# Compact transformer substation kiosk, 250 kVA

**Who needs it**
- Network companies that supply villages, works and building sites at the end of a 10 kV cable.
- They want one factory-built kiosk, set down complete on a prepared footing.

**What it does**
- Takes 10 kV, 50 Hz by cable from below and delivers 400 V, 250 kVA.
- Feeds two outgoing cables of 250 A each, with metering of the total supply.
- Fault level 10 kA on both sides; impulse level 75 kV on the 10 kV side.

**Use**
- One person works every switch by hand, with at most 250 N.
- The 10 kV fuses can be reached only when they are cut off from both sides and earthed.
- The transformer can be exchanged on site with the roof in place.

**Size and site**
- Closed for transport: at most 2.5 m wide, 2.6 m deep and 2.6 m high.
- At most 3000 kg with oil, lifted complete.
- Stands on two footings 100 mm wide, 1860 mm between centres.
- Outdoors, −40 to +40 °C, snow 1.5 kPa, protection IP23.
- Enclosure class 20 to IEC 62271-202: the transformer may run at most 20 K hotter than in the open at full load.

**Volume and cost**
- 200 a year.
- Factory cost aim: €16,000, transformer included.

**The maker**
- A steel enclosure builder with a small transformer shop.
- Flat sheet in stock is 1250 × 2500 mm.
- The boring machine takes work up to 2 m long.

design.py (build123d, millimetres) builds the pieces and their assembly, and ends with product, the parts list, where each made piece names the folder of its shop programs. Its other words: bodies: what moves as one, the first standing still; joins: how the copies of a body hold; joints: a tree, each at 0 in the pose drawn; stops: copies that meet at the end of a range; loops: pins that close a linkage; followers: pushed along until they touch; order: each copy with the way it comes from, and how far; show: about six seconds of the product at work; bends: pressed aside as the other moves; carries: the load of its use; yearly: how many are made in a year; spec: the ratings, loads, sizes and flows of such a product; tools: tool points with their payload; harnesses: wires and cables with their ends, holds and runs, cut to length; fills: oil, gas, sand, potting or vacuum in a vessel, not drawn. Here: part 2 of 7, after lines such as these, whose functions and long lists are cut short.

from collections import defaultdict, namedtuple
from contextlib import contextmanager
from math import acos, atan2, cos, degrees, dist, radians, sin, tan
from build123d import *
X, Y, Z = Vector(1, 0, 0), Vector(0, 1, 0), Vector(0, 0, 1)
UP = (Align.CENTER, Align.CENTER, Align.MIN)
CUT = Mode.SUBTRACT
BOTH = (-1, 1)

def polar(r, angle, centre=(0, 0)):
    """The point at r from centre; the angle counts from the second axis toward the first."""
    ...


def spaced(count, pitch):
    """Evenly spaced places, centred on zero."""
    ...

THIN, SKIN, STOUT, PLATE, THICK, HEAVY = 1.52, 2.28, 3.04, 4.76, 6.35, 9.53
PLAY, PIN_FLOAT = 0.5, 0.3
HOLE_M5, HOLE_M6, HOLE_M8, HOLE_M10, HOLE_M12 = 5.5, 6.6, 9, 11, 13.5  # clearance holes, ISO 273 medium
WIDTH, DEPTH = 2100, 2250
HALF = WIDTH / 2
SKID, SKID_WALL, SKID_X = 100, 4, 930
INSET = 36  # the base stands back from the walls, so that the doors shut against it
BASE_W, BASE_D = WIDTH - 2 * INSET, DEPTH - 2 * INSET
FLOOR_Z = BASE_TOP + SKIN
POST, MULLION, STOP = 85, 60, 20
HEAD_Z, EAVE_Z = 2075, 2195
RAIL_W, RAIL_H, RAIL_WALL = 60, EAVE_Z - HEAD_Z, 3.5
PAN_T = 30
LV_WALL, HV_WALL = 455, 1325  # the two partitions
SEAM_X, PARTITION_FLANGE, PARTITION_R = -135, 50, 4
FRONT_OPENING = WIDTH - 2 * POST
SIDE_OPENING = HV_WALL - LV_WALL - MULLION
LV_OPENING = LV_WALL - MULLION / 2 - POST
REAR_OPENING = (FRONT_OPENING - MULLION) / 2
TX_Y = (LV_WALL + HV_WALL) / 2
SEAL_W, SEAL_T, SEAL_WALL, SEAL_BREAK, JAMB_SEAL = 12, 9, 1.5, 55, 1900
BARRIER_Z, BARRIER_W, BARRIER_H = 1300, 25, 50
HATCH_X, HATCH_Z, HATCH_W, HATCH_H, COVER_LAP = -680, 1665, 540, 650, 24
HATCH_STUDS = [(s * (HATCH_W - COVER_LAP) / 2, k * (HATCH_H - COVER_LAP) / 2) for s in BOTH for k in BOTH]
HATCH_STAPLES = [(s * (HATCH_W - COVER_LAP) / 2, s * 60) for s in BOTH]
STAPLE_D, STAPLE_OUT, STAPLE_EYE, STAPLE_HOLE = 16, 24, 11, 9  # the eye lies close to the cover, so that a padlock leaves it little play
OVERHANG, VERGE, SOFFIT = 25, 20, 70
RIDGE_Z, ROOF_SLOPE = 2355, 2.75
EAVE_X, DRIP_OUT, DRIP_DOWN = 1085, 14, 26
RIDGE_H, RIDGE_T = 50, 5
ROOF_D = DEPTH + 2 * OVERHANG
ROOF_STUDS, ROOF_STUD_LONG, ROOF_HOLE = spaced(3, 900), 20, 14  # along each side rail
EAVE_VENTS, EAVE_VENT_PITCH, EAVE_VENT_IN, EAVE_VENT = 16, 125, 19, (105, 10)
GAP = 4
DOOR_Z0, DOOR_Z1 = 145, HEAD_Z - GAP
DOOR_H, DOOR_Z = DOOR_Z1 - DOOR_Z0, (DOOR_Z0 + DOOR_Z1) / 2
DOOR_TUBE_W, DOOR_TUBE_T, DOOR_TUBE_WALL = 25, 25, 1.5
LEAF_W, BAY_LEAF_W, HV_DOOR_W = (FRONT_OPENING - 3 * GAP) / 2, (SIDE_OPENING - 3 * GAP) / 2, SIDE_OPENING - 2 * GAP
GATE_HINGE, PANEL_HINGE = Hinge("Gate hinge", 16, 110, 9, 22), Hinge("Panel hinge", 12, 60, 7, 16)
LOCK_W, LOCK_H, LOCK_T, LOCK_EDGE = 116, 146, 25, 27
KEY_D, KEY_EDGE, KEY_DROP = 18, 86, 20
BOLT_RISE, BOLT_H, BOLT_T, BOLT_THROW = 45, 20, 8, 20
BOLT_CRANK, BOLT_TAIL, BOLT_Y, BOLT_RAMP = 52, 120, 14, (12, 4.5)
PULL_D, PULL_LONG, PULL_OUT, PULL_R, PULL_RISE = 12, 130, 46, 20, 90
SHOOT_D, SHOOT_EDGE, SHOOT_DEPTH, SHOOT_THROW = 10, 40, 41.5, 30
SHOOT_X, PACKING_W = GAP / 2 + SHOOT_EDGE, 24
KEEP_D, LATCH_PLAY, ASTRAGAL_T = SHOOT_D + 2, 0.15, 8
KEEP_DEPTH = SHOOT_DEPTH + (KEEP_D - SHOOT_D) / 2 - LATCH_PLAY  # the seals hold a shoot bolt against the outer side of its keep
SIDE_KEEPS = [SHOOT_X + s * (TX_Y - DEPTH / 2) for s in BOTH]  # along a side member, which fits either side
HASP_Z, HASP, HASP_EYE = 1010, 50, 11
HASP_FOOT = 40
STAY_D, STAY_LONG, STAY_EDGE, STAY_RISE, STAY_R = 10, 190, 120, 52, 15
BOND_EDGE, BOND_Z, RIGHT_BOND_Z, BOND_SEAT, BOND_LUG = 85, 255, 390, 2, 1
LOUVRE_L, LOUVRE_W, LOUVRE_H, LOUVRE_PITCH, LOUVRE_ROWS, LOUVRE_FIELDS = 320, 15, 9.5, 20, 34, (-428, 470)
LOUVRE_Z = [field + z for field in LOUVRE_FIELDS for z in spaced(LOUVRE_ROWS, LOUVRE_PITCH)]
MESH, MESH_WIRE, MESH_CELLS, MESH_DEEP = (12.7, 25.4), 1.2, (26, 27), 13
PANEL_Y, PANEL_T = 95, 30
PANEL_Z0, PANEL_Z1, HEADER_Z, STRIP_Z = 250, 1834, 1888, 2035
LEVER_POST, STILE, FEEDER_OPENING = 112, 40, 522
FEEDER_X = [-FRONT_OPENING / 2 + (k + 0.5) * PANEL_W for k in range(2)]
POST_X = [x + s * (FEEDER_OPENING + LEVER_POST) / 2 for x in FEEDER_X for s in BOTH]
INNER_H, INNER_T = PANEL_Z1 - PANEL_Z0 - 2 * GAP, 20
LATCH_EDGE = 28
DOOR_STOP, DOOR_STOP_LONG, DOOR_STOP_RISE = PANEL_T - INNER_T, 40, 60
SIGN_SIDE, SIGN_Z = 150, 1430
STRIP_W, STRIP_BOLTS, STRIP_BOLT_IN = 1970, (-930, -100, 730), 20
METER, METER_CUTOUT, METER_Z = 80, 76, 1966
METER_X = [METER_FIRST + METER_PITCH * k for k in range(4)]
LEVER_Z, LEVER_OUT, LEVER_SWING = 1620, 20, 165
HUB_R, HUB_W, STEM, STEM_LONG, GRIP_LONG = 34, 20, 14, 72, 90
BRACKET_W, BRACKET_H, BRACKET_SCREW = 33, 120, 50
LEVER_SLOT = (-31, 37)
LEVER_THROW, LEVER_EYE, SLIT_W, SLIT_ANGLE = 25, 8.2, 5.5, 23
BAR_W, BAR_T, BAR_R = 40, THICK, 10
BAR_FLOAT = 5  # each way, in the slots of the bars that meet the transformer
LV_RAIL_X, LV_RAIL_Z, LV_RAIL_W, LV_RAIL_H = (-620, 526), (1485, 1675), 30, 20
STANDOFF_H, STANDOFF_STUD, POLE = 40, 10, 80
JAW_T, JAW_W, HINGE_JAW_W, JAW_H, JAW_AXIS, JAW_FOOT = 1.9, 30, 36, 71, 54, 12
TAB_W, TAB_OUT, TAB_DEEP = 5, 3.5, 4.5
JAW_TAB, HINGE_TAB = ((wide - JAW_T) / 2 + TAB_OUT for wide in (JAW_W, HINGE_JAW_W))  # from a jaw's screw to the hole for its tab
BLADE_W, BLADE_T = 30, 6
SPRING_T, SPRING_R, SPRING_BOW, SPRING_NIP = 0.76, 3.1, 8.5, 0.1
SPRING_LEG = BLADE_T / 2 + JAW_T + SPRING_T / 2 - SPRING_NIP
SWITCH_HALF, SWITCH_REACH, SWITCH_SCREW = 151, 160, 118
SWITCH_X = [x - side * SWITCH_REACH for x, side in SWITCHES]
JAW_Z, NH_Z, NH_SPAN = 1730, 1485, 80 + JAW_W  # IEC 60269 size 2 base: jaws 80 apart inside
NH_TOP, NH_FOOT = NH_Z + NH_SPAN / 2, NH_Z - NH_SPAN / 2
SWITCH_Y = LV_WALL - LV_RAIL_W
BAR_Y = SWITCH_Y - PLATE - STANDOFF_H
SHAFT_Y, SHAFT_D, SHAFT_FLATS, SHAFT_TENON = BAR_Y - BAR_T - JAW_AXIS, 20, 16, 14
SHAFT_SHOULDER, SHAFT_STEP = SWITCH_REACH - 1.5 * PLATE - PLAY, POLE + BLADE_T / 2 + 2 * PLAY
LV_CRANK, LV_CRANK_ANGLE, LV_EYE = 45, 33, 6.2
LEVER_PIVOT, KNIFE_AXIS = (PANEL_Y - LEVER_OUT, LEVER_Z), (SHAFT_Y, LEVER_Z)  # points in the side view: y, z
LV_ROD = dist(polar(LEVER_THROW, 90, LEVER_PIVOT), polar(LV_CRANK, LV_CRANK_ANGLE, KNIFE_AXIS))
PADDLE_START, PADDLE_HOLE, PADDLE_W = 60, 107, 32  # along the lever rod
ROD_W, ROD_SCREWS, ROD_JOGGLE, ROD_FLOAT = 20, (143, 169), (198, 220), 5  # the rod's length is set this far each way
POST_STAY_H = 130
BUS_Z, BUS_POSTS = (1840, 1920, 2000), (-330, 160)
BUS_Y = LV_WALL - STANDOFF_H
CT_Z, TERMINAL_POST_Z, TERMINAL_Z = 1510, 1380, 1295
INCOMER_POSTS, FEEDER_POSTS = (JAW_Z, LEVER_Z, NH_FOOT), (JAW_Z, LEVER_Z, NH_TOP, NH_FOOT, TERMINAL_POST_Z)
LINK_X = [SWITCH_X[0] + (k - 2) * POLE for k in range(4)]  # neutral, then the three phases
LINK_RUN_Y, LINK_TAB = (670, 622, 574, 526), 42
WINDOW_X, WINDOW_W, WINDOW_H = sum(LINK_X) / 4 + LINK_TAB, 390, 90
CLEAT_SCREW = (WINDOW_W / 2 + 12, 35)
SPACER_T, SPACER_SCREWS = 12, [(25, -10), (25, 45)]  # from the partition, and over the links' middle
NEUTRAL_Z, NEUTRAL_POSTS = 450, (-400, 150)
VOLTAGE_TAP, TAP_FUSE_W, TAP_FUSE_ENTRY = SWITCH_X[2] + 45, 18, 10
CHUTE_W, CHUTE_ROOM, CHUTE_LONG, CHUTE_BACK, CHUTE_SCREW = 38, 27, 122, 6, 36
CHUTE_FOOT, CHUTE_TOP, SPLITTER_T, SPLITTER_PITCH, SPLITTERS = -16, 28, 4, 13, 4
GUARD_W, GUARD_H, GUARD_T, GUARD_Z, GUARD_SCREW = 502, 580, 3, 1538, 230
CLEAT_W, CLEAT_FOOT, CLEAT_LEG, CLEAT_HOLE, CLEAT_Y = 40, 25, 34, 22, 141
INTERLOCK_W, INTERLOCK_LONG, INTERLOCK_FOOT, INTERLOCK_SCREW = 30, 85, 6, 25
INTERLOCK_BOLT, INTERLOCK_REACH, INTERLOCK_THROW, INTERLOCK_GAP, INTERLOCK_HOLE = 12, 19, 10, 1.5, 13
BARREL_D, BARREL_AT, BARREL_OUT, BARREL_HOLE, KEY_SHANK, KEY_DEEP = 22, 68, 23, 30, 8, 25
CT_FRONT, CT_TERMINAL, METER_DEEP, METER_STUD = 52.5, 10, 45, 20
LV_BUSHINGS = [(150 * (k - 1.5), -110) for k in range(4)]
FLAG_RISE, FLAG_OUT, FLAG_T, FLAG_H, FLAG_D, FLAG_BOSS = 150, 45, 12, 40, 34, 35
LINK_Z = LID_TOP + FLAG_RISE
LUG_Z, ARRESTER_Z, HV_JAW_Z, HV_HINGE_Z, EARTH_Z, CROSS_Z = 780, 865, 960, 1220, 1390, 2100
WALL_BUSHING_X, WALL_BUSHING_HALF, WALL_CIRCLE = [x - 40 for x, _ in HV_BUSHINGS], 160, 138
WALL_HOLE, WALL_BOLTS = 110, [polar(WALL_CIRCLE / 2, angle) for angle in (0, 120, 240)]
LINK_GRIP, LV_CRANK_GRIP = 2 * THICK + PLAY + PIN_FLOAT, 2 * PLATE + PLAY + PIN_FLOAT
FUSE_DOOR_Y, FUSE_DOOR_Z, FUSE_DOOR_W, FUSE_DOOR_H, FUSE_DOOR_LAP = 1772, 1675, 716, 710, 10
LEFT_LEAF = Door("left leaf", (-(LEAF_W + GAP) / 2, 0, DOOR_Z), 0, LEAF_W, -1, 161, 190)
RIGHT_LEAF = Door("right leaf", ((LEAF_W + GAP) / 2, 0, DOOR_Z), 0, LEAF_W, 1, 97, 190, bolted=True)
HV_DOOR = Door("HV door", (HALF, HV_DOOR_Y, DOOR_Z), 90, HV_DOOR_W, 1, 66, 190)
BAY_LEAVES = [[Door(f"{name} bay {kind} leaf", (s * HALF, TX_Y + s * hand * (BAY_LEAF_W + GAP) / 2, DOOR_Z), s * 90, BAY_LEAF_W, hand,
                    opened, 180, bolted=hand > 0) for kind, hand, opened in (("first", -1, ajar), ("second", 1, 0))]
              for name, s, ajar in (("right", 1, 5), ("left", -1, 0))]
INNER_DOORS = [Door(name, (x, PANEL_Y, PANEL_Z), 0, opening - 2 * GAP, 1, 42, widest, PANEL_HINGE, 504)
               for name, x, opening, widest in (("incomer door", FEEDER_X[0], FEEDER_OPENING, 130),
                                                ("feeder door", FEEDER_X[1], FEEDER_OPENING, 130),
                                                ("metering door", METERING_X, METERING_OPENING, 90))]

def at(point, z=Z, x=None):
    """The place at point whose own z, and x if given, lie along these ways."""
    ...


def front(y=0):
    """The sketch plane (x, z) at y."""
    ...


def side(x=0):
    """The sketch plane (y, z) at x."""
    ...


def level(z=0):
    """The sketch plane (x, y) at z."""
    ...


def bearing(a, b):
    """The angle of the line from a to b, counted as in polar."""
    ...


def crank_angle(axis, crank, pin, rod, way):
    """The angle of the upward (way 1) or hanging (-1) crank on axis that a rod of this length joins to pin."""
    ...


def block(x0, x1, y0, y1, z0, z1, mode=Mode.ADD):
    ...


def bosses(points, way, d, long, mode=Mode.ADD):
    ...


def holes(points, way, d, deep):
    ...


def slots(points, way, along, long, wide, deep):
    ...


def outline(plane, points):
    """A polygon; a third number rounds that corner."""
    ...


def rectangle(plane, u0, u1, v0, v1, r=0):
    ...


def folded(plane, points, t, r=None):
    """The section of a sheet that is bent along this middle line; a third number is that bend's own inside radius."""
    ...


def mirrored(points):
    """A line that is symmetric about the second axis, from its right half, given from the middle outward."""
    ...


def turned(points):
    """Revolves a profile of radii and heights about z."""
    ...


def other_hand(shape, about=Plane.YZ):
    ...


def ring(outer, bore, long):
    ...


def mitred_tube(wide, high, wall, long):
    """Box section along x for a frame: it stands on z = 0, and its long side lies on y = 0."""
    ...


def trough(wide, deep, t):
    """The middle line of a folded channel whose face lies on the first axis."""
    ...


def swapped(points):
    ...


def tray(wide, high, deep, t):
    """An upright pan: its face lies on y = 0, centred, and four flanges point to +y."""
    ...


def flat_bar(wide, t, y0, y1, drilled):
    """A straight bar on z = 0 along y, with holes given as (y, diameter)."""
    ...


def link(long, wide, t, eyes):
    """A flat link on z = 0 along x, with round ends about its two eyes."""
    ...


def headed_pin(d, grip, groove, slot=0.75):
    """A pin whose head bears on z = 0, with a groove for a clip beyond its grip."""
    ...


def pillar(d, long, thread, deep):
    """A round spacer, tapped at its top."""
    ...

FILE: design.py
def make_mullion():
    t, u = STOUT / 2, MULLION / 2
    with BuildPart() as part:
        extrude(folded(level(), mirrored([(u - t, t), (u - t, INSET - t), (u + STOP, INSET - t)]), STOUT), HEAD_Z - SKID)
    return part.part


def make_end_rail():
    with BuildPart() as part:
        add(mitred_tube(RAIL_W, RAIL_H, RAIL_WALL, WIDTH))
        holes([(SHOOT_X, KEEP_DEPTH, 0)], Z, KEEP_D, RAIL_WALL)
    return part.part


def make_side_rail():
    with BuildPart() as part:
        add(mitred_tube(RAIL_W, RAIL_H, RAIL_WALL, DEPTH))
        holes([(x, KEEP_DEPTH, 0) for x in SIDE_KEEPS], Z, KEEP_D, RAIL_WALL)
    return part.part


def head_stop(opening, notched):
    """The strip under a top rail that a door shuts against."""
    with BuildPart() as part:
        block(STOP - opening / 2, opening / 2 - STOP, 0, STOUT, -STOP, 0)
        if notched:
            block(SHOOT_X - 8, SHOOT_X + 8, 0, STOUT, -STOP, -5, CUT)
    return part.part


def make_front_head_stop():
    return head_stop(FRONT_OPENING, True)


def make_bay_head_stop():
    return head_stop(SIDE_OPENING, True)


def make_hv_head_stop():
    return head_stop(SIDE_OPENING, False)


def seal(long):
    """A hollow D of sponge rubber, stuck on by its flat back."""
    with BuildPart() as part:
        for inset, mode in ((0, Mode.ADD), (SEAL_WALL, CUT)):
            u = SEAL_W / 2 - inset
            extrude(outline(side(), mirrored([(u, SEAL_T - inset, u - 1), (u, inset)])), long / 2, both=True, mode=mode)
    return part.part


def make_jamb_seal():
    return seal(JAMB_SEAL)


def make_front_head_seal():
    return seal(FRONT_OPENING / 2 - STOP - SEAL_BREAK)


def make_bay_head_seal():
    return seal(SIDE_OPENING / 2 - STOP - SEAL_BREAK)


def make_hv_head_seal():
    return seal(SIDE_OPENING - 2 * STOP)


def make_lv_wall_pan():
    return tray(LV_OPENING, HEAD_Z - DOOR_Z0, PAN_T, SKIN)


def make_hv_wall_pan():
    return tray(SIDE_OPENING, HEAD_Z - DOOR_Z0, PAN_T, SKIN)


def make_rear_wall_pan():
    return tray(REAR_OPENING, HEAD_Z - DOOR_Z0, PAN_T, SKIN)


def partition(hand, way):
    """The left or right sheet of a partition, from the seam to the wall."""
    t, wall = THIN / 2, hand * BASE_W / 2
    line = [(SEAM_X + hand * t, way * PARTITION_FLANGE), (SEAM_X + hand * t, way * t),
            (wall - hand * t, way * t), (wall - hand * t, way * PARTITION_FLANGE)]
    with BuildPart() as part:
        extrude(folded(level(), line, THIN, PARTITION_R), EAVE_Z - FLOOR_Z)
        block(hand * (HALF - RAIL_W), wall, 0, way * PARTITION_FLANGE, HEAD_Z - FLOOR_Z, EAVE_Z - FLOOR_Z, CUT)
    return part.part


def lv_partition(hand):
    z = LINK_Z - FLOOR_Z
    with BuildPart() as part:
        add(partition(hand, 1))
        holes([(BUS_POSTS[hand > 0] + (k - 1) * POLE, 0, BUS_Z[k] - FLOOR_Z) for k in range(3)], Y, HOLE_M8, THIN)
        holes([(SEAM_X, y, z + rise) for y, rise in SPACER_SCREWS], X * hand, HOLE_M6, THIN)
        if hand < 0:
            window = rectangle(front(), WINDOW_X - WINDOW_W / 2, WINDOW_X + WINDOW_W / 2, z - WINDOW_H / 2, z + WINDOW_H / 2, 5)
            extrude(window, THIN, dir=Y, mode=CUT)
            holes([(WINDOW_X + s * CLEAT_SCREW[0], 0, z + k * CLEAT_SCREW[1]) for s in BOTH for k in BOTH], Y, HOLE_M6, THIN)
    return part.part


def make_lv_partition_left():
    return lv_partition(-1)


def make_lv_partition_right():
    return lv_partition(1)


def hv_partition(hand):
    centres = [(x, CROSS_Z - FLOOR_Z) for x in WALL_BUSHING_X if hand * (x - SEAM_X) > 0]
    screws = [(x + u, z + v) for x, z in centres for u, v in WALL_BOLTS]
    with BuildPart() as part:
        add(partition(hand, -1))
        holes([(x, 0, z) for x, z in centres], -Y, WALL_HOLE, THIN)
        holes([(x, 0, z) for x, z in screws], -Y, HOLE_M8, THIN)
    return part.part


def make_hv_partition_left():
    u, v, z = HATCH_W / 2 - COVER_LAP, HATCH_H / 2 - COVER_LAP, HATCH_Z - FLOOR_Z
    with BuildPart() as part:
        add(hv_partition(-1))
        extrude(rectangle(front(), HATCH_X - u, HATCH_X + u, z - v, z + v, 20), THIN, dir=-Y, mode=CUT)
    return part.part


def make_hv_partition_right():
    return hv_partition(1)


def make_hatch_cover():
    """With the line dead, the LV incomer locked open and the earth on, it is unbolted from the transformer bay,
    for the wall bushings and the roof nut behind the HV frame."""
    with BuildPart() as part:
        extrude(rectangle(level(), -HATCH_W / 2, HATCH_W / 2, -HATCH_H / 2, HATCH_H / 2, 5), SKIN)
        holes([(x, y, 0) for x, y in HATCH_STUDS], Z, 8, SKIN)
        holes([(x, y, 0) for x, y in HATCH_STAPLES], Z, STAPLE_D + 2, SKIN)
    return part.part


def make_hatch_staple():
    """Its seat is welded to the partition under the hatch cover; its pin passes the cover, and takes a padlock."""
    r = STAPLE_D / 2
    with BuildPart() as part:
        turned([(0, 0), (11, 0), (11, BOND_SEAT), (r, BOND_SEAT), (r, STAPLE_OUT), (0, STAPLE_OUT)])
        holes([(-r, 0, STAPLE_EYE)], X, STAPLE_HOLE, STAPLE_D)
    return part.part


def make_barrier_hook():
    t, reach = SKIN / 2, BARRIER_W + 3 * SKIN + 1
    with BuildPart() as part:
        extrude(folded(side(), [(t, 45), (t, -t), (reach + t, -t), (reach + t, 28)], SKIN), 10, both=True)
    return part.part


def make_barrier():
    with BuildPart() as part:
        Box(SIDE_OPENING + 50, BARRIER_W, BARRIER_H, align=UP)
    return part.part


# ======================================================================== Roof

def roof_line(x):
    """The height of the roof sheet's underside over the top rails."""
    return RIDGE_Z - SKIN - EAVE_Z - abs(x) * tan(radians(ROOF_SLOPE))


def gable_outline(half):
    return outline(front(), [(-half, 0), (half, 0), (half, roof_line(half)), (0, roof_line(0)), (-half, roof_line(half))])


def fascia_section(high):
    return folded(side(), [(SKIN / 2, high), (SKIN / 2, SKIN / 2), (SOFFIT, SKIN / 2)], SKIN)


def make_gable():
    with BuildPart() as part:
        extrude(fascia_section(roof_line(0)), HALF + OVERHANG, both=True)
        extrude(gable_outline(HALF + OVERHANG), SOFFIT, dir=Y, mode=Mode.INTERSECT)
    return part.part


def make_fascia():
    half = ROOF_D / 2
    with BuildPart() as part:
        extrude(fascia_section(roof_line(HALF + OVERHANG)), half - SKIN, both=True)
        for s in BOTH:
            block(s * (half - SOFFIT), s * half, 0, SOFFIT, 0, 2 * SKIN, CUT)
        holes([(x, OVERHANG + RAIL_W / 2, 0) for x in ROOF_STUDS], Z, ROOF_HOLE, SKIN)
        slots([(x, EAVE_VENT_IN, 0) for x in spaced(EAVE_VENTS, EAVE_VENT_PITCH)], Z, X, *EAVE_VENT, SKIN)
    return part.part


def make_roof_web():
    with BuildPart() as part:
        extrude(gable_outline(HALF + OVERHANG - SOFFIT), SKIN / 2, both=True)
        block(-RIDGE_T / 2 - 0.1, RIDGE_T / 2 + 0.1, -SKIN, SKIN, roof_line(RIDGE_T / 2) - RIDGE_H, roof_line(0), CUT)
    return part.part


def make_ridge_bar():
    with BuildPart() as part:
        Box(RIDGE_T, ROOF_D - 2 * SKIN, RIDGE_H, align=UP)
    return part.part


def make_roof_sheet():
    """One pitch, drawn level from the ridge, with a drip lip at the eave."""
    line = [(0, SKIN / 2), (EAVE_X, SKIN / 2), (EAVE_X + DRIP_OUT, -DRIP_DOWN)]
    with BuildPart() as part:
        extrude(folded(front(), line, SKIN), ROOF_D / 2 + VERGE, both=True)
    return part.part


# ======================================================================== Doors and their fittings

def make_door_stile():
    return mitred_tube(DOOR_TUBE_W, DOOR_TUBE_T, DOOR_TUBE_WALL, DOOR_H)


def stay_holes(width):
    return [(width / 2 - STAY_EDGE - k * STAY_LONG, DOOR_TUBE_W, DOOR_TUBE_T / 2) for k in range(2)]


def door_rail(width):
    """Top or bottom of a door's frame; its two holes vent the frame and take the stay."""
    with BuildPart() as part:
        add(mitred_tube(DOOR_TUBE_W, DOOR_TUBE_T, DOOR_TUBE_WALL, width))
        holes(stay_holes(width), -Y, STAY_D + PLAY, DOOR_TUBE_WALL)
    return part.part


def make_leaf_rail():
    return door_rail(LEAF_W)


def make_hv_door_rail():
    return door_rail(HV_DOOR_W)


def make_bay_leaf_rail():
    return door_rail(BAY_LEAF_W)


def outer_door(door):
    """The skin of a door, pierced for its key."""
    with BuildPart() as part:
        block(-door.width / 2, door.width / 2, 0, SKIN, -DOOR_H / 2, DOOR_H / 2)
        if not door.bolted:
            holes([(door.hand * (KEY_EDGE - door.width / 2), 0, -KEY_DROP)], Y, KEY_D, SKIN)
    return part.part


def make_left_leaf():
    return outer_door(LEFT_LEAF)


def make_right_leaf():
    return outer_door(RIGHT_LEAF)


def make_hv_door():
    return outer_door(HV_DOOR)


def louvre_hood():
    """The room under one pressed louvre: it leans inward and opens upward, so that rain runs out."""
    u, v = LOUVRE_L / 2, LOUVRE_W / 2
    with BuildPart() as part:
        extrude(outline(side(), [(0, -v), (LOUVRE_H, v), (0, v)]), u, both=True)
        extrude(outline(level(), mirrored([(u - LOUVRE_H, LOUVRE_H), (u, 0)])), v, both=True, mode=Mode.INTERSECT)
    return part.part


def bay_leaf(door):
    """A leaf of the transformer bay, with a low and a high field of louvres."""
    hood = louvre_hood()
    with BuildPart() as part:
        add(outer_door(door))
        with Locations(*[(0, SKIN, z) for z in LOUVRE_Z]):
            add(hood)
        with Locations(*[(0, 0, z) for z in LOUVRE_Z]):
            add(hood, mode=CUT)
    return part.part


def make_first_bay_leaf():
    return bay_leaf(BAY_LEAVES[0][0])


def make_second_bay_leaf():
    return bay_leaf(BAY_LEAVES[0][1])


def make_vent_mesh():
    """Welded wire mesh, pressed into a shallow pan that covers a field of louvres."""
    wide, high = (n * pitch + MESH_WIRE for n, pitch in zip(MESH_CELLS, MESH))
    with BuildSketch() as cell:
        Rectangle(*(pitch - MESH_WIRE for pitch in MESH))
    grid = Face(Wire.make_rect(wide, high), [place * cell.wire() for place in GridLocations(*MESH, *MESH_CELLS)])
    with BuildPart() as part:
        Box(wide, high, MESH_DEEP - MESH_WIRE, align=UP)
        Box(wide - 2 * MESH_WIRE, high - 2 * MESH_WIRE, MESH_DEEP, align=UP, mode=CUT)
        extrude(Pos(0, 0, MESH_DEEP) * grid, MESH_WIRE, dir=-Z)
    return part.part


def hinge_half(hinge, way):
    """Half a barrel with a round end; its leaf is welded into the gap between door and jamb."""
    r, long = hinge.d / 2, way * hinge.long / 2
    with BuildPart() as part:
        turned([(0, 0), (r, 0), (r, long, r * 0.6), (0, long)])
        block(-GAP / 2, GAP / 2, 0, r + PLAY + hinge.leaf, way * 2, long - way * r)
        if way < 0:
            bosses([(0, 0, 0)], Z, hinge.pin, hinge.long * 0.3)
        else:
            holes([(0, 0, 0)], Z, hinge.pin + 0.2, hinge.long * 0.3 + 2)
    return part.part


def make_gate_hinge_pin():
    return hinge_half(GATE_HINGE, -1)


def make_gate_hinge_socket():
    return hinge_half(GATE_HINGE, 1)


def make_panel_hinge_pin():
    return hinge_half(PANEL_HINGE, -1)


def make_panel_hinge_socket():
    return hinge_half(PANEL_HINGE, 1)


def make_right_lock_case():
    """The door's edge lies at x = 0 and its outer face at y = 0; the bolt shoots toward -x."""
    wall, back, u = 2, SKIN + LOCK_T, BOLT_H / 2 + 0.1
    with BuildPart() as part:
        extrude(rectangle(front(SKIN), LOCK_EDGE, LOCK_EDGE + LOCK_W, -LOCK_H / 2, LOCK_H / 2, 4), LOCK_T, dir=Y)
        block(LOCK_EDGE + wall, LOCK_EDGE + LOCK_W - wall, SKIN + wall, back - wall, wall - LOCK_H / 2, BOLT_RISE - BOLT_H, CUT)
        holes([(KEY_EDGE, SKIN, -KEY_DROP)], Y, KEY_D, LOCK_T)
        block(BOLT_CRANK - BOLT_THROW, BOLT_TAIL, BOLT_Y - 0.1, BOLT_Y + BOLT_T + 0.1, BOLT_RISE - u, BOLT_RISE + u, CUT)
        block(BOLT_CRANK - BOLT_THROW, BOLT_CRANK + BOLT_T, BOLT_Y, back, BOLT_RISE - u, BOLT_RISE + u, CUT)
    return part.part


def make_right_lock_bolt():
    """Its tongue goes behind the door's stop, and a ramp on it draws the door onto the seals."""
    tongue, z = INSET + LATCH_PLAY, (BOLT_RISE - BOLT_H / 2, BOLT_RISE + BOLT_H / 2)
    with BuildPart() as part:
        block(BOLT_CRANK, BOLT_TAIL, BOLT_Y, BOLT_Y + BOLT_T, *z)
        block(BOLT_CRANK, BOLT_CRANK + BOLT_T, BOLT_Y, tongue, *z)
        heel, back = BOLT_CRANK + BOLT_T, tongue + BOLT_T
        ramp = [(STOP, tongue + BOLT_RAMP[1]), (STOP + BOLT_RAMP[0], tongue), (heel, tongue), (heel, back), (STOP, back)]
        extrude(outline(level(z[0]), ramp), BOLT_H, dir=Z)
    return part.part


def make_left_lock_case():
    return other_hand(make_right_lock_case())


def make_left_lock_bolt():
    return other_hand(make_right_lock_bolt())


def make_shoot_bolt_case():
    """Two sleeves on a foot; the rod's axis is z, with its drawn-back tip at z = 0."""
    foot = SKIN - SHOOT_DEPTH
    with BuildPart() as part:
        block(-10, 10, foot, foot + 3, -138, -38)
        for z in (-68, -138):
            block(-2, 2, foot, 0, z, z + 30)
            bosses([(0, 0, z)], Z, SHOOT_D + 5, 30)
        holes([(0, 0, 0)], -Z, SHOOT_D + 0.2, 140)
    return part.part


def make_shoot_bolt_rod():
    with BuildPart() as part:
        turned([(0, -140), (SHOOT_D / 2, -140), (SHOOT_D / 2, -4), (SHOOT_D / 2 - 2, 0), (0, 0)])
        block(0, 26, -3, 3, -108, -68 - SHOOT_THROW)
    return part.part


def make_packing_plate():
    with BuildPart() as part:
        Box(PACKING_W, 110, THICK, align=UP)  # under the lower shoot bolt, and as the fuse door's keep
    return part.part


def make_astragal():
    """The strip on a bolted leaf that the other leaf shuts against."""
    with BuildPart() as part:
        block(-STOP, STOP, 0, ASTRAGAL_T, 0, HEAD_Z - STOP - FLOOR_Z - 2 * GAP)
    return part.part


def make_hasp():
    """An angle: the padlock's eye stands out at the leaf's edge, x = 0, and the foot lies on the leaf."""
    t, u = PLATE / 2, HASP / 2
    with BuildPart() as part:
        extrude(folded(level(), [(t, -HASP), (t, -t), (HASP_FOOT, -t)], PLATE), u, both=True)
        extrude(outline(side(), [(0, -u), (0, u), (-HASP, u, 22), (-HASP, -u, 22)]), HASP_FOOT, dir=X, mode=Mode.INTERSECT)
        holes([(0, -u, 0)], X, HASP_EYE, PLATE)
    return part.part


def bent_rod(d, long, high, r):
    """A rod along x with both ends bent down onto z = 0."""
    with BuildPart() as part:
        with BuildLine(Plane.XZ):
            FilletPolyline((0, 0), (0, high), (long, high), (long, 0), radius=r)
        with BuildSketch():
            Circle(d / 2)
        sweep()
    return part.part


def make_door_stay():
    """A loose wind hook, parked in two holes of the door's bottom rail. In use one leg stands in the rail, and the other in the base."""
    return bent_rod(STAY_D, STAY_LONG, STAY_RISE, STAY_R)


def make_door_handle():
    """One hand holds the HV door against its seals by it, while the other turns the key."""
    return bent_rod(PULL_D, PULL_LONG, PULL_OUT, PULL_R)


def make_bond_stud():
    with BuildPart() as part:
        turned([(0, 0), (11, 0), (11, BOND_SEAT), (3, BOND_SEAT), (3, 16), (0, 16)])
    return part.part


def inner_door(width, high):
    with BuildPart() as part:
        add(tray(width, high, INNER_T, THIN))
        holes([(LATCH_EDGE - width / 2, 0, 0)], Y, 12, THIN)
    return part.part


def make_feeder_door():
    return inner_door(INNER_DOORS[0].width, INNER_H)


def make_metering_door():
    return inner_door(INNER_DOORS[2].width, INNER_H)


def make_fuse_door():
    return inner_door(FUSE_DOOR_W, FUSE_DOOR_H)


def make_latch_body():
    """It stands on the back of the door, along z."""
    long = PANEL_T + PLAY - THIN
    with BuildPart() as part:
        add(ring(30, 12.2, long))
        block(-12, -8, 2, 8, long, long + 3)
        block(2, 8, -12, -8, long, long + 3)
        holes([(0, 0, 0)], Z, 16.2, 8.1)
    return part.part


def make_latch_tongue():
    long = PANEL_T + PLAY - THIN
    with BuildPart() as part:
        turned([(0, 0.1), (8, 0.1), (8, 8), (6, 8), (6, long + 0.1), (0, long + 0.1)])
        with Locations((0, 0, long + 0.1)):
            add(link(42, 16, 3, ()))
        block(-3, 3, -3, 3, 0, 7, CUT)
    return part.part


def make_door_stop():
    """An inner door shuts against it, just above the latch."""
    with BuildPart() as part:
        block(0, DOOR_STOP, 0, DOOR_STOP, 0, DOOR_STOP_LONG)
    return part.part


def make_warning_sign():
    with BuildPart() as part:
        corners = [(*polar(SIGN_SIDE / 3 ** 0.5, angle), 5) for angle in (0, 240, 120)]
        extrude(outline(level(), corners), 1)
    return part.part


# ======================================================================== LV front

def upright_strip(wide):
    with BuildPart() as part:
        extrude(folded(level(), trough(wide, PANEL_T, SKIN), SKIN), PANEL_Z1 - PANEL_Z0)
    return part.part


def level_strip(high, long):
    with BuildPart() as part:
        extrude(folded(side(), swapped(trough(high, PANEL_T, SKIN)), SKIN), long / 2, both=True)
    return part.part


def make_kick_strip():
    return level_strip(PANEL_Z0 - FLOOR_Z, BASE_W)


def make_plain_post():
    return upright_strip(LEVER_POST)


def make_lever_post():
    z = LEVER_Z - PANEL_Z0
    with BuildPart() as part:
        add(upright_strip(LEVER_POST))
        block(-HUB_W / 2 - 1, HUB_W / 2 + 1, 0, SKIN, z + LEVER_SLOT[0], z + LEVER_SLOT[1], CUT)
        holes([(0, 0, z + s * BRACKET_SCREW) for s in BOTH], Y, HOLE_M6, SKIN)
    return part.part


def make_stile():
    return upright_strip(STILE)


def make_header():
    high = HEADER_Z - PANEL_Z1
    with BuildPart() as part:
        add(level_strip(high, BASE_W))
        holes([(x, STRIP_BOLT_IN, high / 2) for x in STRIP_BOLTS], -Z, HOLE_M6, SKIN)
    return part.part


def make_instrument_strip():
    high, u = STRIP_Z - HEADER_Z, METER_CUTOUT / 2
    z = METER_Z - HEADER_Z - high / 2
    with BuildPart() as part:
        add(level_strip(high, STRIP_W))
        holes([(x, STRIP_BOLT_IN, -high / 2) for x in STRIP_BOLTS], Z, HOLE_M6, SKIN)
        for x in METER_X:
            block(x - u, x + u, 0, SKIN, z - u, z + u, CUT)
    return part.part


def dial_meter():
    """A moving-iron meter for a 76 square cut-out: sunk dial, scale, needle, zero screw, catches, and two studs with their own nuts."""
    u, case, face = METER / 2, METER_CUTOUT / 2 - 0.2, 8
    with BuildPart() as part:
        extrude(rectangle(level(), -u, u, -u, u, 3), face)
        extrude(rectangle(level(face), 3 - u, u - 3, -14, u - 3, 2), -2, mode=CUT)
        with Locations((0, -22, face - 2)):
            with PolarLocations(46, 9, 50, 80, endpoint=True):
                Box(6, 0.8, 0.6, mode=CUT)
            with PolarLocations(28, 1, 130):
                Box(38, 1, 1, align=UP)
        holes([(0, -26, face)], -Z, 7, 1)
        block(-case, case, -case, case, -METER_DEEP, 0)
        catches = mirrored([(case + 0.8, -SKIN), (case, -SKIN - 8)])
        extrude(outline(front(), catches), 8, both=True)
        bosses([(s * METER_STUD, 0, -METER_DEEP) for s in BOTH], -Z, 5, 12)
        with Locations(*[at((s * METER_STUD, 0, -METER_DEEP - BOND_LUG), -Z) for s in BOTH]):
            add(make_nut(5))
    return part.part


def make_ammeter():
    return dial_meter()


def make_voltmeter():
    return dial_meter()


def make_lever_bracket():
    """It stands on the post along z, with y up: two cheeks for the pivot, and a stop for on and for off."""
    inner, outer, end = HUB_W / 2 + PLAY, BRACKET_W / 2, BRACKET_H / 2
    lean = radians(180 - LEVER_SWING)
    near, far = BRACKET_SCREW - 8, BRACKET_SCREW + 8
    off = [(-y, LEVER_OUT - STEM / 2 / cos(lean) + y * tan(lean)) for y in (far, near)]
    with BuildPart() as part:
        extrude(rectangle(level(), -outer, outer, -end, end, 10), 4)
        extrude(outline(side(), mirrored([(7, LEVER_OUT + 11, 8), (28, 4, 6), (near, 4), (near, 0)])), outer, both=True)
        extrude(rectangle(level(), -inner, inner, LEVER_SLOT[0] - 3, LEVER_SLOT[1], 3.5), 2 * LEVER_OUT, mode=CUT)
        block(-8, 8, near, far, 0, LEVER_OUT - STEM / 2)
        extrude(outline(side(), [(-near, 0), (-far, 0), *off]), 8, both=True)
        holes([(-outer, 0, LEVER_OUT)], X, 8, BRACKET_W)
        holes([(0, BRACKET_SCREW, 0)], Z, 6, LEVER_OUT)
        holes([(0, -BRACKET_SCREW, 0)], Z, 6, 14)
    return part.part


def make_lever():
    """A round hub on the pivot (x) with a stem for the grip; the rod hangs in its slit on an off-centre pin."""
    with BuildPart() as part:
        bosses([(-HUB_W / 2, 0, 0)], X, 2 * HUB_R, HUB_W)
        with BuildSketch(side()) as shape:
            Circle(HUB_R)
            Rectangle(STEM, STEM_LONG, align=(Align.CENTER, Align.MIN))
            fillet([v for v in shape.vertices() if HUB_R / 2 < v.Y < HUB_R], 6)
        extrude(amount=STEM / 2, both=True)
        with Locations(Rot(SLIT_ANGLE, 0, 0)):
            block(-SLIT_W / 2, SLIT_W / 2, -2 * HUB_R, 2 * HUB_R, -2 * HUB_R, 0, CUT)
        holes([(-HUB_W / 2, 0, 0)], X, LEVER_EYE, HUB_W)
        holes([(-HUB_W / 2, LEVER_THROW, 0)], X, 6, HUB_W)
        holes([(0, 0, STEM_LONG)], -Z, 8, 18)
    return part.part


def make_lever_grip():
    with BuildPart() as part:
        turned([(0, -12), (4, -12), (4, 0), (8.5, 0), (13.5, GRIP_LONG, 8), (0, GRIP_LONG)])
    return part.part


# ======================================================================== LV switches, bars and metering

def make_lever_rod():
    """The hole in its paddle stands before the bolt of a key interlock only when the switch is off. Its tail is tapped for the rod end."""
    u = PADDLE_W / 2
    with BuildPart() as part:
        add(link(PADDLE_HOLE, 14, PLATE, [LV_EYE]))
        extrude(rectangle(level(), PADDLE_START, PADDLE_HOLE + u, -u, u, 5), PLATE)
        extrude(rectangle(level(), PADDLE_HOLE, ROD_SCREWS[1] + ROD_W / 2, -ROD_W / 2, ROD_W / 2, 3), PLATE)
        holes([(PADDLE_HOLE, 0, 0)], Z, INTERLOCK_HOLE, PLATE)
        holes([(x, 0, 0) for x in ROD_SCREWS], Z, 6, PLATE)
        holes([(23, -9.5, 0)], Z, 12, PLATE)  # clears the pivot pin when the lever is down
    return part.part


def make_rod_end():
    """It laps the lever rod, and is joggled back into its plane, z = 0. The screws in its slots are tightened
    with the lever against its on stop and the blades pushed fully home."""
    slot = HOLE_M6 + 2 * ROD_FLOAT
    start, end = ROD_SCREWS[0] - ROD_FLOAT - ROD_W / 2, LV_ROD + ROD_W / 2
    with BuildPart() as part:
        extrude(folded(front(), [(start, PLATE), (ROD_JOGGLE[0], PLATE), (ROD_JOGGLE[1], 0), (end, 0)], PLATE), ROD_W / 2, both=True)
        extrude(rectangle(level(), start, end, -ROD_W / 2, ROD_W / 2, 6), 2 * PLATE, both=True, mode=Mode.INTERSECT)
        slots([(x, 0, PLATE / 2) for x in ROD_SCREWS], Z, X, slot, HOLE_M6, PLATE)
        holes([(LV_ROD, 0, -PLATE / 2)], Z, LV_EYE, PLATE)
    return part.part


def make_post_stay():
    """A web from a lever post to both switch rails, which takes the rod's thrust off the partition. Its origin is on the rails' face,
    level with the lever; it laps the post's flange, and is welded there where it comes to lie."""
    post, u = PANEL_Y + PANEL_T / 3 - SWITCH_Y, POST_STAY_H / 2
    low, high = (z - LEVER_Z + s * LV_RAIL_H / 2 for s, z in zip(BOTH, LV_RAIL_Z))
    with BuildPart() as part:
        extrude(outline(side(), [(post, -u, 3), (-PANEL_T, low), (0, low), (0, high), (post, u, 3)]), STOUT / 2, both=True)
    return part.part


def make_interlock_case():
    """A trapped-key bolt lock on z = 0, with its barrel toward +y. The key comes out only while the bolt is thrown."""
    u = INTERLOCK_W / 2
    with BuildPart() as part:
        with BuildSketch():
            SlotCenterToCenter(2 * INTERLOCK_SCREW, 16, rotation=90)
        extrude(amount=INTERLOCK_FOOT)
        extrude(rectangle(level(), -u, u, -u, u, 3), INTERLOCK_LONG)
        bosses([(0, 0, BARREL_AT)], Y, BARREL_D, BARREL_OUT)
        holes([(0, BARREL_OUT, BARREL_AT)], -Y, KEY_SHANK + 0.1, KEY_DEEP)
        holes([(0, 0, 0)], Z, INTERLOCK_BOLT + 0.1, INTERLOCK_LONG / 2)
        holes([(0, s * INTERLOCK_SCREW, 0) for s in BOTH], Z, HOLE_M6, INTERLOCK_FOOT)
    return part.part


def make_interlock_bolt():
    """Drawn back; it is thrown toward -z."""
    r, tip = INTERLOCK_BOLT / 2, -INTERLOCK_REACH
    with BuildPart() as part:
        turned([(0, tip), (r - 1, tip), (r, tip + 1), (r, INTERLOCK_LONG / 2), (0, INTERLOCK_LONG / 2)])
    return part.part


def make_interlock_key():
    """The one key of all three locks, as it stands in a barrel."""
    with BuildPart() as part:
        bosses([(0, BARREL_OUT - KEY_DEEP, BARREL_AT)], Y, KEY_SHANK, KEY_DEEP + 10)
        extrude(rectangle(side(), BARREL_OUT + 6, BARREL_OUT + 26, BARREL_AT - 13, BARREL_AT + 13, 6), 2, both=True)
    return part.part


def interlock_holes(place, t):
    """The way for a lock's bolt and its two screws, through a plate that lies under the lock's place."""
    holes([place.position], heading(place, -Z), INTERLOCK_BOLT + PLAY, t)
    holes([(place * Pos(0, s * INTERLOCK_SCREW, 0)).position for s in BOTH], heading(place, -Z), 6, t)


def incomer_lock_point():
    """Where the hole in the lever rod stands when the switch is off: y, z."""
    eye = polar(LEVER_THROW, 90 - LEVER_SWING, LEVER_PIVOT)
    pin = polar(LV_CRANK, crank_angle(KNIFE_AXIS, LV_CRANK, eye, LV_ROD, 1), KNIFE_AXIS)
    return polar(PADDLE_HOLE, bearing(eye, pin), eye)


def incomer_lock_seat():
    return at((POST_X[1] - PLATE / 2 - INTERLOCK_GAP - INTERLOCK_REACH, *incomer_lock_point()), -X, -Z)


def make_interlock_plate():
    """It is welded on edge into the incomer's lever post, and carries the lock."""
    u, back, post = INTERLOCK_W / 2 + 10, -INTERLOCK_SCREW - 10, incomer_lock_point()[0] - PANEL_Y - SKIN
    with BuildPart() as part:
        extrude(outline(level(), [(-u, back, 5), (u, back, 5), (u, post), (-u, post)]), PLATE, dir=-Z)
        interlock_holes(Location(), PLATE)
    return part.part


def make_lv_crank():
    """Its eye takes the tenon of the shaft."""
    with BuildPart() as part:
        with Locations((0, 0, -PLATE / 2)):
            add(link(LV_CRANK, 34, PLATE, (LV_EYE, LV_EYE)))
        extrude(shaft_section(Plane.XY.rotated((0, 0, LV_CRANK_ANGLE - 90)), SHAFT_TENON, 0.15), PLATE, both=True, mode=CUT)
    return part.part


def make_lv_crank_pin():
    return headed_pin(6, LV_CRANK_GRIP, 5)


def shaft_section(plane, flats, play=0.0):
    """Stock rod with two flats that turn the blades; a hole for it has play."""
    with BuildSketch(plane) as shape:
        Circle((SHAFT_D + play) / 2)
        Rectangle(flats + play, 2 * SHAFT_D, mode=Mode.INTERSECT)
    return shape.sketch


def make_lv_shaft():
    """The insulating shaft of a switch, along x. Its round tail stops at the last blade, and the crank on its tenon at the base's ear."""
    end, tail = SHAFT_SHOULDER + PLATE - 0.3, SWITCH_HALF + 3
    with BuildPart() as part:
        bosses([(-tail, 0, 0)], X, SHAFT_D, tail - SHAFT_STEP)
        extrude(shaft_section(side(-SHAFT_STEP), SHAFT_FLATS), SHAFT_STEP + SHAFT_SHOULDER, dir=X)
        extrude(shaft_section(side(end), SHAFT_TENON), PLATE, dir=-X)
        holes([(end, 0, 0)], -X, 6, 20)
    return part.part

def blade(z0, z1):
    """A copper knife, upright and thin along x, with round ends."""
    with BuildPart() as part:
        extrude(rectangle(side(), -BLADE_W / 2, BLADE_W / 2, z0, z1, 10), BLADE_T / 2, both=True)
    return part.part


def make_lv_blade():
    with BuildPart() as part:
        add(blade(-17, JAW_Z - LEVER_Z + 20))
        extrude(shaft_section(side(), SHAFT_FLATS, 0.1), BLADE_T, both=True, mode=CUT)
    return part.part


def jaw(wide, lip):
    """A copper lyre on z = 0 whose lips lie on a 6 mm blade. Its screw is driven between the lips, and a tab at -y keeps it from turning."""
    t, tab = JAW_T / 2, -wide / 2 - TAB_OUT
    with BuildPart() as part:
        extrude(folded(front(), mirrored([(JAW_FOOT, t), (JAW_FOOT, 27), (BLADE_T / 2 + t, 37), *lip]), JAW_T), wide / 2, both=True)
        extrude(folded(side(), [(0, t), (tab, t), (tab, -TAB_DEEP)], JAW_T), TAB_W / 2, both=True)
        holes([(0, 0, 0)], Z, 8.4, JAW_T)
    return part.part


def make_contact_jaw():
    """Its flared lips lead a switch blade in."""
    u = (BLADE_T + JAW_T) / 2
    return jaw(JAW_W, [(u, JAW_H - 6), (u + 3.5, JAW_H - 0.5)])


def make_nh_clip():
    """The type-tested contact of an IEC 60269 size 2 base; two steel bows pass through its legs and press on the lips."""
    t = 0.6
    u = BLADE_T / 2 + JAW_T + t
    with BuildPart() as part:
        add(make_contact_jaw())
        for s in BOTH:
            bow = mirrored([(JAW_FOOT + 4, 30), (JAW_FOOT + 4, 42), (u, 53), (u, 60)])
            extrude(folded(front(s * 9), bow, 2 * t, 3), 3, both=True)
    return part.part


def make_hinge_jaw():
    with BuildPart() as part:
        add(jaw(HINGE_JAW_W, [((BLADE_T + JAW_T) / 2, JAW_H + 2)]))
        holes([(-10, 0, JAW_AXIS)], X, SHAFT_D + 0.3, 20)
    return part.part


def pressure_spring(back, pad, z0, z1):
    """A steel hairpin that is pushed over the edge of a jaw from +y; its two pads press the lips onto the blade."""
    line = mirrored([(SPRING_BOW, back), (SPRING_LEG, pad), (SPRING_LEG, -pad), (SPRING_LEG + 2, -pad - 4)])
    with BuildPart() as part:
        extrude(folded(level(z0), line, SPRING_T, SPRING_R), z1 - z0, dir=Z)
    return part.part


def make_jaw_spring():
    """About 55 N on each lip. Its back clears the blade's tip."""
    return pressure_spring(22.5, 2.5, 42, 62)


def make_hinge_spring():
    """About 60 N on each lip. The blade's shaft or pin passes its eyes."""
    with BuildPart() as part:
        add(pressure_spring(29, 13, JAW_AXIS - 15.5, JAW_AXIS + 15.5))
        holes([(-SPRING_BOW, 0, JAW_AXIS)], X, SHAFT_D + 1, 2 * SPRING_BOW)
    return part.part


def make_arc_chute():
    """It stands round a jaw, with y up. The blade draws its arc through notched splitters, and the gas leaves upward."""
    u, v, reach = CHUTE_W / 2, CHUTE_ROOM / 2, JAW_Z - LEVER_Z
    with BuildPart() as part:
        extrude(rectangle(front(CHUTE_FOOT), -u, u, 0, CHUTE_LONG, 2), CHUTE_SCREW + 9 - CHUTE_FOOT, dir=Y)
        block(-u, u, CHUTE_TOP, 2 * CHUTE_SCREW, CHUTE_BACK, CHUTE_LONG, CUT)
        block(-v, v, CHUTE_FOOT, CHUTE_TOP, CHUTE_BACK, CHUTE_LONG, CUT)
        block(-v, v, CHUTE_FOOT, JAW_W / 2 + 2, 0, CHUTE_BACK, CUT)
        for k in range(SPLITTERS):
            z = CHUTE_LONG - SPLITTER_T - k * SPLITTER_PITCH
            notch = round(((reach + 23) ** 2 - (z - JAW_AXIS) ** 2) ** 0.5) - reach
            arch = mirrored([(5, notch, 2), (5, CHUTE_FOOT), (v, CHUTE_FOOT), (v, CHUTE_TOP)])
            extrude(outline(level(z), arch), SPLITTER_T, dir=Z)
        holes([(0, CHUTE_SCREW, 0)], Z, 7, CHUTE_BACK)
    return part.part


def make_angle_cleat():
    """Its foot (z = 0) is welded on; its leg, whose back lies on y = 0, takes a screw."""
    t = PLATE / 2
    with BuildPart() as part:
        extrude(folded(side(), [(-CLEAT_FOOT, t), (-t, t), (-t, CLEAT_LEG)], PLATE), CLEAT_W / 2, both=True)
        holes([(0, 0, CLEAT_HOLE)], -Y, 5, PLATE)
    return part.part


def make_switch_guard():
    """A clear sheet behind a feeder door, which keeps hands from knives and fuses."""
    with BuildPart() as part:
        extrude(rectangle(level(), -GUARD_W / 2, GUARD_W / 2, -GUARD_H / 2, GUARD_H / 2, 8), GUARD_T)
        holes([(s * (FEEDER_OPENING / 2 - CLEAT_HOLE), k * GUARD_SCREW, 0) for s in BOTH for k in BOTH], Z, 6, GUARD_T)
    return part.part


def make_incomer_guard():
    """The barrel of the key interlock stands through it."""
    barrel = (incomer_lock_seat() * Pos(0, 0, BARREL_AT)).position
    with BuildPart() as part:
        add(make_switch_guard())
        holes([(barrel.X - FEEDER_X[0], barrel.Z - GUARD_Z, 0)], Z, BARREL_HOLE, GUARD_T)
    return part.part


def switch_base(posts):
    """A plate with y up from the shaft, tapped for a row of insulators at each of these heights; its two ears are the shaft's bearings."""
    flat, axis = SWITCH_HALF - 2 * PLATE, SWITCH_Y - SHAFT_Y
    with BuildPart() as part:
        extrude(rectangle(level(), -flat, flat, min(posts) - LEVER_Z - 25, max(posts) - LEVER_Z + 25, 5), PLATE)
        extrude(folded(front(), trough(2 * SWITCH_HALF, axis + 20, PLATE), PLATE), 25, both=True)
        holes([(-SWITCH_HALF, 0, axis)], X, SHAFT_D + 0.3, 2 * SWITCH_HALF)
        holes([(k * POLE, z - LEVER_Z, 0) for k in (-1, 0, 1) for z in posts], Z, 8, PLATE)
        holes([(s * SWITCH_SCREW, z - LEVER_Z, 0) for s in BOTH for z in LV_RAIL_Z], Z, HOLE_M8, PLATE)
    return part.part


def make_switch_base():
    return switch_base(FEEDER_POSTS)


def make_incomer_base():
    return switch_base(INCOMER_POSTS)


def make_lv_rail():
    with BuildPart() as part:
        block(*LV_RAIL_X, 0, LV_RAIL_W, -LV_RAIL_H / 2, LV_RAIL_H / 2)
        holes([(x + s * SWITCH_SCREW, 0, 0) for x in SWITCH_X for s in BOTH], Y, 8, 16)
    return part.part


def make_bar_insulator():
    with BuildPart() as part:
        Cylinder(16, STANDOFF_H, align=UP)
        with BuildSketch(level(12)):
            RegularPolygon(20, 8)
        extrude(amount=16)
        holes([(0, 0, 0), (0, 0, STANDOFF_H - 14)], Z, 8, 14)
    return part.part


def make_stud_insulator():
    with BuildPart() as part:
        add(make_bar_insulator())
        bosses([(0, 0, -STANDOFF_STUD)], Z, 8, STANDOFF_STUD + STANDOFF_H / 2)
    return part.part


def make_nh_fuse():
    """IEC 60269 size 2, along y; the blades' lower edge lies on z = 0."""
    with BuildPart() as part:
        block(-BLADE_T / 2, BLADE_T / 2, -75, 75, 0, 25)
        extrude(rectangle(front(), -26, 26, -14, 46, 4), 34, both=True)
        for s in BOTH:
            block(-3, 3, s * 31, s * 33.5, 46, 52)
            block(-10, 10, s * 31, s * 33.5, 52, 58)
    return part.part


def make_fuse_strap():
    hinge = LEVER_Z - NH_TOP
    return flat_bar(BAR_W, BAR_T, -JAW_TAB - 10, hinge + 20, [(-JAW_TAB, HOLE_M6), (0, HOLE_M8), (hinge - HINGE_TAB, HOLE_M6), (hinge, HOLE_M8)])


def make_feeder_terminal():
    """A DIN 43673 bar end for M12 lugs. An insulator of its own keeps the spanner's torque and the cable's pull from the fuse clip."""
    clip = NH_FOOT - TERMINAL_Z
    return flat_bar(BAR_W, BAR_T, -20, clip + 18,
                    [(0, HOLE_M12), (40, HOLE_M12), (TERMINAL_POST_Z - TERMINAL_Z, HOLE_M8), (clip - JAW_TAB, HOLE_M6), (clip, HOLE_M8)])


def make_incomer_bar():
    hinge = LEVER_Z - LINK_Z
    return flat_bar(BAR_W, BAR_T, -20, hinge + 20, [(0, HOLE_M12), (NH_FOOT - LINK_Z, HOLE_M8), (hinge - HINGE_TAB, HOLE_M6), (hinge, HOLE_M8)])


def dropper(phase):
    """From a switch's upper jaw, in front of the lower bus bars, to its own."""
    top, t, step = BUS_Z[phase] - JAW_Z, BAR_T / 2, BUS_Y - BAR_T - BAR_Y
    with BuildPart() as part:
        line = [(-JAW_TAB - 10, t), (top - 30 - step, t), (top - 30, t - step), (top + 20, t - step)]
        extrude(folded(side(), line, BAR_T, BAR_R), BAR_W / 2, both=True)
        holes([(0, 0, 0)], Z, HOLE_M8, BAR_T)
        holes([(0, CHUTE_SCREW, 0), (0, -JAW_TAB, 0)], Z, HOLE_M6, BAR_T)
        holes([(0, top, -step)], Z, HOLE_M12, BAR_T)
    return part.part


def make_dropper_a():
    return dropper(0)


def make_dropper_b():
    return dropper(1)


def make_dropper_c():
    return dropper(2)


def make_bus_bar():
    return flat_bar(BAR_W, BAR_T, SWITCH_X[0] - 20, VOLTAGE_TAP + 15,
                    [*((x, HOLE_M12) for x in SWITCH_X), *((x, HOLE_M8) for x in BUS_POSTS), (VOLTAGE_TAP, HOLE_M6)])


def lv_link(k):
    """A bar on edge from a transformer flag, through the partition, to the incomer; its origin is the incomer's bolt."""
    t, x, y = BAR_T / 2, LV_BUSHINGS[k][0] - FLAG_T / 2 - LINK_X[k], TX_Y + LV_BUSHINGS[k][1] - FLAG_OUT - BAR_Y
    run = LINK_RUN_Y[k] - BAR_Y
    with BuildPart() as part:
        line = [(-20, t), (LINK_TAB, t), (LINK_TAB, run), (x - t, run), (x - t, y + 24)]
        extrude(folded(level(), line, BAR_T, BAR_R), BAR_W / 2, both=True)
        holes([(0, 0, 0)], Y, HOLE_M12, BAR_T)
        slots([(x, y, 0)], -X, Y, HOLE_M12 + 2 * BAR_FLOAT, HOLE_M12, BAR_T)
    return part.part


def make_lv_link_n():
    return lv_link(0)


def make_lv_link_a():
    return lv_link(1)


def make_lv_link_b():
    return lv_link(2)


def make_lv_link_c():
    return lv_link(3)


def make_bar_cleat():
    """One of two combs that close the partition's window round the four bars."""
    with BuildPart() as part:
        block(-WINDOW_W / 2 - 25, WINDOW_W / 2 + 25, 0, WINDOW_H / 2 + 15, 0, 6)
        for x in spaced(len(LINK_X), POLE):
            block(x - BAR_T / 2 - 0.3, x + BAR_T / 2 + 0.3, 0, BAR_W / 2 + 0.3, 0, 6, CUT)
            holes([(x, BAR_W / 2 + 0.3, 0)], Z, BAR_T + 0.6, 6)
        holes([(s * CLEAT_SCREW[0], CLEAT_SCREW[1], 0) for s in BOTH], Z, HOLE_M6, 6)
    return part.part


def make_link_spacer():
    """A comb on the partition's seam that braces the three phase links against a short circuit; x leads away from the partition, y up."""
    runs, u, v = [y - LV_WALL for y in LINK_RUN_Y[1:]], BAR_T / 2 + 0.3, BAR_W / 2
    with BuildPart() as part:
        extrude(rectangle(level(), 10, max(runs) + 25, -v - 5, v + 40, 3), SPACER_T)
        slots([(x, -v, 0) for x in runs], Z, Y, 2 * (BAR_W + BAR_FLOAT), 2 * u, SPACER_T)
        holes([(*p, 0) for p in SPACER_SCREWS], Z, 6, SPACER_T)
    return part.part


def make_tap_fuse():
    """A fuse holder that is clamped straight on a bus bar, which lies along x under z = 0; the fused wire leaves at +x."""
    u, v = TAP_FUSE_W / 2, BAR_W / 2
    with BuildPart() as part:
        block(-u, u, -v - 6, v + 6, -BAR_T - 8, 52)
        bosses([(0, 0, 52)], Z, TAP_FUSE_W - 1, 14)
        block(-u, u, -v - 0.25, v + 0.25, -BAR_T, 0, CUT)
        holes([(u, 0, TAP_FUSE_ENTRY)], -X, 7, 12)
    return part.part


def make_neutral_dropper():
    return flat_bar(BAR_W, BAR_T, -20, LINK_Z - NEUTRAL_Z + 20, [(0, HOLE_M12), (LINK_Z - NEUTRAL_Z, HOLE_M12)])


def make_neutral_bar():
    return flat_bar(BAR_W, BAR_T, LINK_X[0] - 20, VOLTAGE_TAP + 15,
                    [*((x, HOLE_M12) for x in (LINK_X[0], *NEUTRAL_POSTS, *SWITCH_X[1:])), (VOLTAGE_TAP, HOLE_M6)])


def make_neutral_pillar():
    """It carries the neutral bar and bonds it to the frame."""
    return pillar(30, LV_WALL - BAR_Y - BAR_T, 12, 28)
